**Background**

Laboratories with liquid-handling robots need a single-use 200 µL pipette tip. The robot picks up 96 tips at once from a rack, draws and delivers through an air cushion, then drops the tips in a bin. Volume is 20 million tips a year. The maker is a clean-room plastics moulder that can feed its moulds only at the parting line and holds small bores to ±0.038 mm at best.

**Goals**

- Hold 200 µL with at least 10% spare, the liquid staying 4 mm or more below the mandrel.
- Draw water at 100 µL/s with under 2 kPa of suction.
- Seal on every mandrel, with the tip's end within ±0.2 mm in height and 0.5 mm of the mandrel's axis.
- Mount with 15 N or less at nominal size.
- Reach 11 mm into a 3.3 mm well.
- Show the liquid level.
- Weigh at most 0.25 g and cost under 1 US cent before racking.

**Constraints**

- Steel mandrel: flat nose 5.45 mm across; rounded sealing band 5.71 mm, 1.6 mm above the nose's end; guide band 5.77 mm, 8.6 mm above it. Bands are ground within 0.005 mm. The mandrel may arrive 0.4 mm off centre.
- The head gives 20 N per tip and can overrun to 30 N. A stripper plate with 6.2 mm holes gives 25 N per tip.
- Rack: 9 mm pitch (SBS), 5.25 mm holes with 6.4 mm counterbores, and 41 mm of room below the seat. Neighbouring tips need 1.5 mm between them.
- The end takes 0.5 N sideways when touched off on a well.
- Water, buffers and alcohols, 4 to 40 °C. Non-sterile, free of nucleases and pyrogens.

The designer's answer:

**What the robot asks of a throwaway part**

The tip has three jobs that pull against each other. It must seal on a ground steel mandrel, put its end at a known height, and be cheap enough to throw away. The loads are 20 N going on, 30 N if the head overruns, 25 N coming off and 0.5 N sideways at the end.

At under a cent each, a separate soft sealing ring is out: it adds a second moulding and 20 million insertions a year. The tip is one piece, and its own wall has to be the spring that seals.

**Height and seal, kept apart**

The simplest socket is a taper that jams on the mandrel. But then the bore sets the depth. With a taper of 0.02 mm a mm on the diameter, a bore error of ±0.02 mm moves the tip by ±1 mm, and I am allowed ±0.2 mm. A steeper taper, say 0.1 mm a mm, brings that down to ±0.2 mm with nothing left for the tip's own length. It also loses 0.05 mm of press if the head stops 0.5 mm short.

So I split the jobs. A flat-topped ring inside the collar stops the mandrel's nose and sets the height. Above it the socket is nearly parallel, with 0.02 mm a mm as draft only, so stopping 0.5 mm short costs just 0.01 mm of press. The end then hangs 0.5 mm low, though, so the head must push until the nose lands.

The ring's top lies 10.4 mm below the rim. That puts the guide band 1.8 mm down, 0.8 mm below the rounded foot of the entry funnel, where the bore is 5.78 mm and leaves 0.01 mm of play. The sealing band sits 8.8 mm down, where the bore is 5.64 mm: 0.07 mm of press on the diameter. It first touches when the nose is 6.9 mm deep, so the tip seals over the last 3.5 mm and before the nose lands.

**How thick the spring is**

The outside of the collar tapers from 6.7 to 6.1 mm, faster than the bore, so the wall thins from 0.45 mm under the flare to 0.33 mm at the seal. I treat it as a thin tube with a ring load: P = 2Etw/(R²β), with E = 1400 MPa, t = 0.33 mm, w = 0.035 mm, R = 2.98 mm and β = 1.27 per mm. That gives 2.9 N/mm, or 51 N round the bore. At a friction of 0.25 the push is 13 N. A 0.45 mm wall at the seal would take about 20 N, over the 15 N limit.

This also settles the material. Polycarbonate, at about 2300 MPa, would need some 21 N in the same wall, and polystyrene more. Clear medical polypropylene is soft enough, resists alcohols and shows the liquid. The hoop strain is 0.07/5.64 = 1.2%.

**The cone**

The rack's 5.25 mm hole limits the top of the cone, so I make it 5.15 mm outside. The 41 mm of room limits its length. A 30 mm cone with the same top and end bores would hold only 178 µL. At 39.3 mm, steepening slightly over the last 10 mm, it holds 240 µL below the shoulder. A 200 µL fill stands about 37 mm high.

The wall is 0.3 mm, thinning to 0.25 mm at the end. The outside is then 2.25 mm across at 11 mm up, which leaves 0.52 mm a side in a 3.3 mm well. A 0.5 mm wall over the same bore would leave 0.32 mm, less than the 0.5 mm the end may be off axis.

The orifice is 0.4 mm. At 100 µL/s the water passes at 0.8 m/s, a velocity head of 0.32 kPa. A 0.25 mm orifice would need 2.1 kPa for velocity alone. A water meniscus in 0.4 mm can carry 4 × 0.072/0.0004 = 0.72 kPa, twice the 0.36 kPa of the full column. Ethanol's can carry only about 0.22 kPa against a 0.29 kPa column, so ethanol depends on the air cushion to keep it from dripping.

**Rim, shoulder and rack**

The rim flares to 7.3 mm outside and 6.5 mm inside. Its funnel catches a 5.45 mm nose up to 0.52 mm off centre, and its flat 0.4 mm land takes the stripper plate. The shoulder steps from 6.1 to 5.15 mm. Allowing for its 0.05 mm rounded corners, 6.6 mm² bears on the rack, so 30 N gives 4.5 MPa.

The ring narrows the bore to 5.1 mm. After rounding, the nose bears on about 1.9 mm², and 30 N gives 15 MPa. That is conservative, since friction at the seal carries part of the push.

**One cavity, one core pin**

At 20 million a year this is injection moulding. With 32 cavities and an 8 s cycle, one mould makes 14,400 tips an hour and needs about 1,400 hours a year.

A cavity split lengthwise would run a seam down the tip and across the end that touches the sample. I part the mould at the top of the rim instead. The cavity is then unsplit, and nothing on the outside may widen toward the end. The moulder feeds only at the parting line, so the gates go into the rim, two of them opposite each other so that the melt loads the core pin evenly. A 0.2 mm upright land gives them a face in place of a sharp edge, and the scars stay clear of the seal and the sample.

One polished core pin forms the bore and draws out through the mouth. Its thin end seats in a bush at the orifice; held at one end only, it would bend under the melt and spoil a 0.25 mm wall. Below the stop the bore opens from 5.1 to 5.3 mm. That slight undercut keeps the tip on its pin as the mould opens, then strips with at most 0.2/5.1 = 3.9% stretch.

There is nothing to buy in and nothing to assemble. Tips are stripped from the pins, inspected by camera, gauged and leak-tested by cavity, and dropped end first into racks.

**Against the brief**

- Capacity: met, 240 µL, 20% spare against 10%. A 200 µL fill stays 4.9 mm below the nose, against 4 mm.
- Suction: met by calculation, about 0.9 kPa of the 2 kPa allowed, with lift, velocity and wall friction.
- Seal: to be tested. With the socket at ±0.02 mm the press is 0.05 to 0.09 mm. The loosest tip at 40 °C, on a small band and 0.5 mm short of the stop, keeps about 0.02 mm.
- End height: missed by the tightest tips, which may halt just short of the stop until the collar is thinner. Once the nose is on the stop, 20 °C of warming lengthens the 41.6 mm below it by about 0.1 mm, and 16 °C of cooling shortens it by about 0.08 mm. So I hold that length to 0.2 − 0.1 = ±0.1 mm at room temperature, which means trimming each cavity to suit; ±0.15 mm would reach 0.25 mm at 40 °C. That leaves nothing over, so tips from a trial cavity must be measured at 4 and 40 °C to show that their scatter and growth fit.
- End off axis: met, about 0.4 mm. The orifice may be 0.25 mm off, and 0.05 mm of play at the guide, with a loose socket at 40 °C, adds 0.025 × 43/7 = 0.15 mm.
- Mounting: met at nominal size and room temperature, 13 N. At 4 °C the tip shrinks and stiffens, and may need over 15 N. The tightest socket also grips the guide band and takes about 19 N, or some 21 N on bands 0.005 mm large, more than the head's normal 20 N. The collar's wall must be thinner at both bands, by an amount still to be worked out for the tightest socket at 4 °C; that costs sealing force and some of the shoulder. The model below doesn't have this thinner wall, and mustn't go to the toolmaker, even for the socket's trial cavity, before it has.
- Release: about 15 N at breakaway, with friction at 0.3. The tightest needs about 23 N, and on large bands about 25.4 N, just over the 25 N available, and cold adds to that: a miss until the collar is thinner, and then to be tested.
- Overrun: met, 15 MPa on the ring, about half of polypropylene's yield of some 30 MPa.
- Off-centre pick-up: not met by the tip alone, and to be tested. The funnel catches a nose 0.4 mm off, but the tip can shift only 0.05 mm in its rack hole, so the rack or the head must give the rest. Can the buyer's rack or head float by that 0.35 mm? Floating as a whole helps only if all 96 mandrels are off the same way.
- Well: met for a centred mandrel, as 0.52 mm a side at 11 mm deep covers the 0.4 mm off axis. That leaves about 0.1 mm for the robot's own error over the well: is it within that?
- Rack: met for room and spacing. 39.3 mm hangs below the seat, of 41 mm, and rims are 1.7 mm apart, against 1.5 mm. The collar widens to 6.4 mm at 5.9 mm above the seat, so the buyer must confirm that the counterbores are shallower.
- Side load: met. 0.5 N gives about 9 MPa against the same 30 MPa, highest some 5 mm above the end. A hard blow will still kink the cone.
- Mass: met, 0.18 g of the 0.25 g allowed.
- Visible level, liquids and temperature: clear polypropylene shows the level and resists the liquids, but the fits and end height at 4 and 40 °C are open, as above. Cleanliness is to be tested, and so is whether a full tip of ethanol hangs without dripping.
- Cost: not costed. One piece and 0.18 g of resin serve it, but the moulder's price must show it under 1 US cent.

The main risk is the socket's ±0.02 mm, which is tighter than the moulder's ±0.038 mm. I rely on grinding the core pins to suit and gauging each cavity. That centres a cavity but doesn't narrow its scatter, so one trial cavity must hold ±0.02 mm, with room left for the grinding error of the other pins, before the rest are cut, or the tip needs another moulder. At ±0.038 mm the press runs from 0.03 to 0.11 mm: the loosest tip has almost nothing left in the hot case, and the tightest may take a set. Even within tolerance, bending under the band's crest may reach an estimated 38 MPa and mark the bore. That stays open: a thinner wall hardly lowers this stress, so if marked trial tips leak, the press must come down, with a wider socket held more closely. The ring, at 0.56 mm, is thicker than the wall that feeds it and may sink a little. It lies beyond the seal, but its top sets the end's height, so any sink counts in that ±0.1 mm.

design.py (build123d, millimetres) builds the pieces and their assembly, and ends with product, the parts list, where each made piece names the folder of its shop programs. Its other words: bodies: what moves as one, the first standing still; order: each copy with the way it comes from, and how far; stands: false if it is held, hung or bolted down; yearly: how many are made in a year; spec: the ratings, loads, sizes and flows of such a product; tolerances: datums, sizes and fits that matter, by piece.

FILE: design.py
from build123d import *


# Outside. The orifice is at z = 0 and the mouth is up.
LENGTH = 52
RIM_D = 7.3  # clears its neighbours at the 9 mm pitch of an SBS rack
RIM_H = 0.2  # a land for the gates in place of a sharp edge
FLARE_H = 0.8
FLARE_R = 1
COLLAR_H = 12.7
COLLAR_TOP_D = 6.7
SHOULDER_D = 6.1  # the tip hangs on this step in its rack
SHOULDER_R = 0.05
CONE_D = 5.15
KNEE_Z = 10  # below this the cone is a little steeper
KNEE_D = 2.15
END_D = 0.9

# Inside. Depths are from the rim.
RIM_LAND = 0.4  # the robot's stripper plate pushes here
SOCKET_D = 5.8  # at the foot of the funnel; the wall thins from there to the seal, where it gives to the mandrel
SOCKET_TAPER = 0.02  # on the diameter: draft only, so that the seal hardly depends on the mandrel's depth
SOCKET_TOL = 0.02  # plus or minus: the core pins are ground to suit, and each cavity's tips are gauged
STOP_DEPTH = 10.4  # the ring's top is flat: it stops the mandrel's nose and sets the height of the tip's end
STOP_R = 0.05
RING_W = 0.6
RING_D = 5.1
RING_H = 0.1  # the undercut below it, which holds the tip on its core as the mould opens
LEDGE_H = 0.8  # slope from the collar's bore into the cone's
LEDGE_R = 0.5
CONE_WALL = 0.3
ORIFICE_D = 0.4

NOSE_D = 5.45  # the mandrel's flat end, and its shank between the bands
BAND_D = 5.71  # the sealing band, a rounded crest 0.3 wide, ground within 0.005: 0.05 to 0.09 of press when seated
BAND_H = 1.6  # above the nose's end, which keeps the seal clear of the stiff ring
GUIDE_D = 5.77  # a second band near the mouth keeps the tip straight, with 0.01 of play
GUIDE_H = 8.6  # above the nose's end
RACK_HOLE_D = 5.25  # centres the cone and carries the shoulder

FLARE_Z = LENGTH - FLARE_H
STOP_Z = LENGTH - STOP_DEPTH
RING_Z = STOP_Z - RING_W
SHOULDER_Z = LENGTH - COLLAR_H
LEDGE_Z = SHOULDER_Z + LEDGE_H
MOUTH_D = RIM_D - 2 * RIM_LAND
THROAT_D = RING_D + 2 * RING_H  # the bore below the ring
TOUCH = FLARE_H + (SOCKET_D - BAND_D) / SOCKET_TAPER + BAND_H  # the nose's depth when the sealing band meets the socket
WEDGE = STOP_DEPTH - TOUCH  # its travel from there to the stop


def socket_r(z):
    """The socket's radius at this height."""
    return (SOCKET_D - SOCKET_TAPER * (FLARE_Z - z)) / 2


def corners(sketch, *heights):
    """The corners of a half section that lie at these heights, off the axis."""
    return [v for v in sketch.vertices() if v.X > 0 and any(abs(v.Y - z) < 1e-6 for z in heights)]


def make_tip():
    with BuildPart() as tip:
        # Cone, shoulder, collar and flared rim
        with BuildSketch(Plane.XZ) as outside:
            Polygon(
                (0, 0),
                (END_D / 2, 0),
                (KNEE_D / 2, KNEE_Z),
                (CONE_D / 2, SHOULDER_Z),
                (SHOULDER_D / 2, SHOULDER_Z),
                (COLLAR_TOP_D / 2, FLARE_Z),
                (RIM_D / 2, LENGTH - RIM_H),
                (RIM_D / 2, LENGTH),
                (0, LENGTH),
                align=None,
            )
            fillet(corners(outside, FLARE_Z), FLARE_R)
            fillet(corners(outside, SHOULDER_Z), SHOULDER_R)
        revolve(axis=Axis.Z)

        # Orifice, liquid chamber, ledge, throat, stop ring, socket and funnel
        with BuildSketch(Plane.XZ) as bore:
            Polygon(
                (0, 0),
                (ORIFICE_D / 2, 0),
                (KNEE_D / 2 - CONE_WALL, KNEE_Z),
                (CONE_D / 2 - CONE_WALL, SHOULDER_Z),
                ((THROAT_D - SOCKET_TAPER * (RING_Z - LEDGE_Z)) / 2, LEDGE_Z),
                (THROAT_D / 2, RING_Z),
                (RING_D / 2, STOP_Z),
                (socket_r(STOP_Z), STOP_Z),
                (SOCKET_D / 2, FLARE_Z),
                (MOUTH_D / 2, LENGTH),
                (0, LENGTH),
                align=None,
            )
            fillet(corners(bore, FLARE_Z), FLARE_R)
            fillet(corners(bore, STOP_Z), STOP_R)
            fillet(corners(bore, SHOULDER_Z, LEDGE_Z, RING_Z), LEDGE_R)
        revolve(axis=Axis.Z, mode=Mode.SUBTRACT)
    return tip.part


if __name__ == "__main__":
    tip = make_tip()
    assembly = Compound(children=[
        Location((0, 0, 0)) * tip,  # Tip-1
    ])

# Places on the faces that work
RIM_TOP = [(RIM_D - RIM_LAND) / 2, 0, LENGTH]
GUIDE = [socket_r(STOP_Z + GUIDE_H), 0, STOP_Z + GUIDE_H]
SEAL = [socket_r(STOP_Z + BAND_H), 0, STOP_Z + BAND_H]
STOP = [(RING_D + NOSE_D) / 4, 0, STOP_Z]
RACK_SEAT = [(RACK_HOLE_D + SHOULDER_D) / 4, 0, SHOULDER_Z]
END_FACE = [(ORIFICE_D + END_D) / 4, 0, 0]

product = {
    "name": "200 µL robotic pipette tip",
    "yearly": 20_000_000,
    "pieces": {"Tip": {"folder": "tip", "material": "PP medical", "finish": "clear"}},
    "bodies": {"tip": ["Tip-1"]},
    "order": [{"put": ["Tip-1"]}],
    "stands": False,  # it hangs in a rack or on the robot's mandrel
    "tolerances": {"Tip": {"datums": [STOP, SEAL], "features": [
        {"at": SEAL, "size": [-SOCKET_TOL, SOCKET_TOL]},
        {"at": GUIDE, "size": [-SOCKET_TOL, SOCKET_TOL]},
        {"at": [ORIFICE_D / 2, 0, 0], "d": ORIFICE_D, "size": [-0.02, 0.02], "position": 0.5},
        {"at": RACK_SEAT, "place": 0.05},
        {"at": END_FACE, "place": 0.1},  # each cavity is trimmed to suit, as warmth can add another 0.1
    ]}},
    "spec": {
        "size": [RIM_D, RIM_D, LENGTH],
        "grams": 0.18,
        "mates": [],  # the mandrel and the rack's hole are the robot maker's own
        "wetted": ["Tip-1"],
        "meets": ["water", "ethanol"],
        "range_c": [4, 40],
        # Suction at 100 µL/s. Liquid rises only 37 mm, and air fills the rest of the passage
        "flows": [{"of": "water", "bar": 0.012, "in": [0, 0, 0.5], "out": [0, 0, FLARE_Z], "bore": 0.35}],
        # The tightest tip at its ejection, and a head that overruns onto the stop. Each load is spread round its face
        "loads": [{"on": "Tip-1", "newtons": 25, "way": [0, 0, -1], "at": RIM_TOP},
                  {"on": "Tip-1", "newtons": 30, "way": [0, 0, -1], "at": STOP}],
        # Dry PP on steel, with a friction of 0.25, or 0.3 at breakaway.
        "acts": [
            {"act": "tip on", "mate": "robot mandrel", "from": 0, "to": STOP_DEPTH, "grip": "Tip-1", "at": RACK_SEAT,
             "by": ["the sealing band stretches the socket", "the nose lands on the stop ring"],
             "curve": [[0, 0], [TOUCH, 0], [STOP_DEPTH - 0.01, 13], [STOP_DEPTH, 20]], "source": "worked"},
            {"act": "lift", "mate": "tip rack", "from": 0, "to": 45, "grip": "Tip-1", "at": [COLLAR_TOP_D / 2, 0, FLARE_Z],
             "by": ["weight"], "curve": [[0, 0.002], [45, 0.002]], "source": "worked"},
            {"act": "tip eject", "mate": "robot mandrel", "from": 0, "to": STOP_DEPTH, "grip": "Tip-1", "at": RIM_TOP,
             "by": ["friction of the socket on the sealing band"],
             "curve": [[0, 0], [0.05, 15], [0.1, 12], [WEDGE, 0], [STOP_DEPTH, 0]], "source": "worked"},
        ],
    },
}
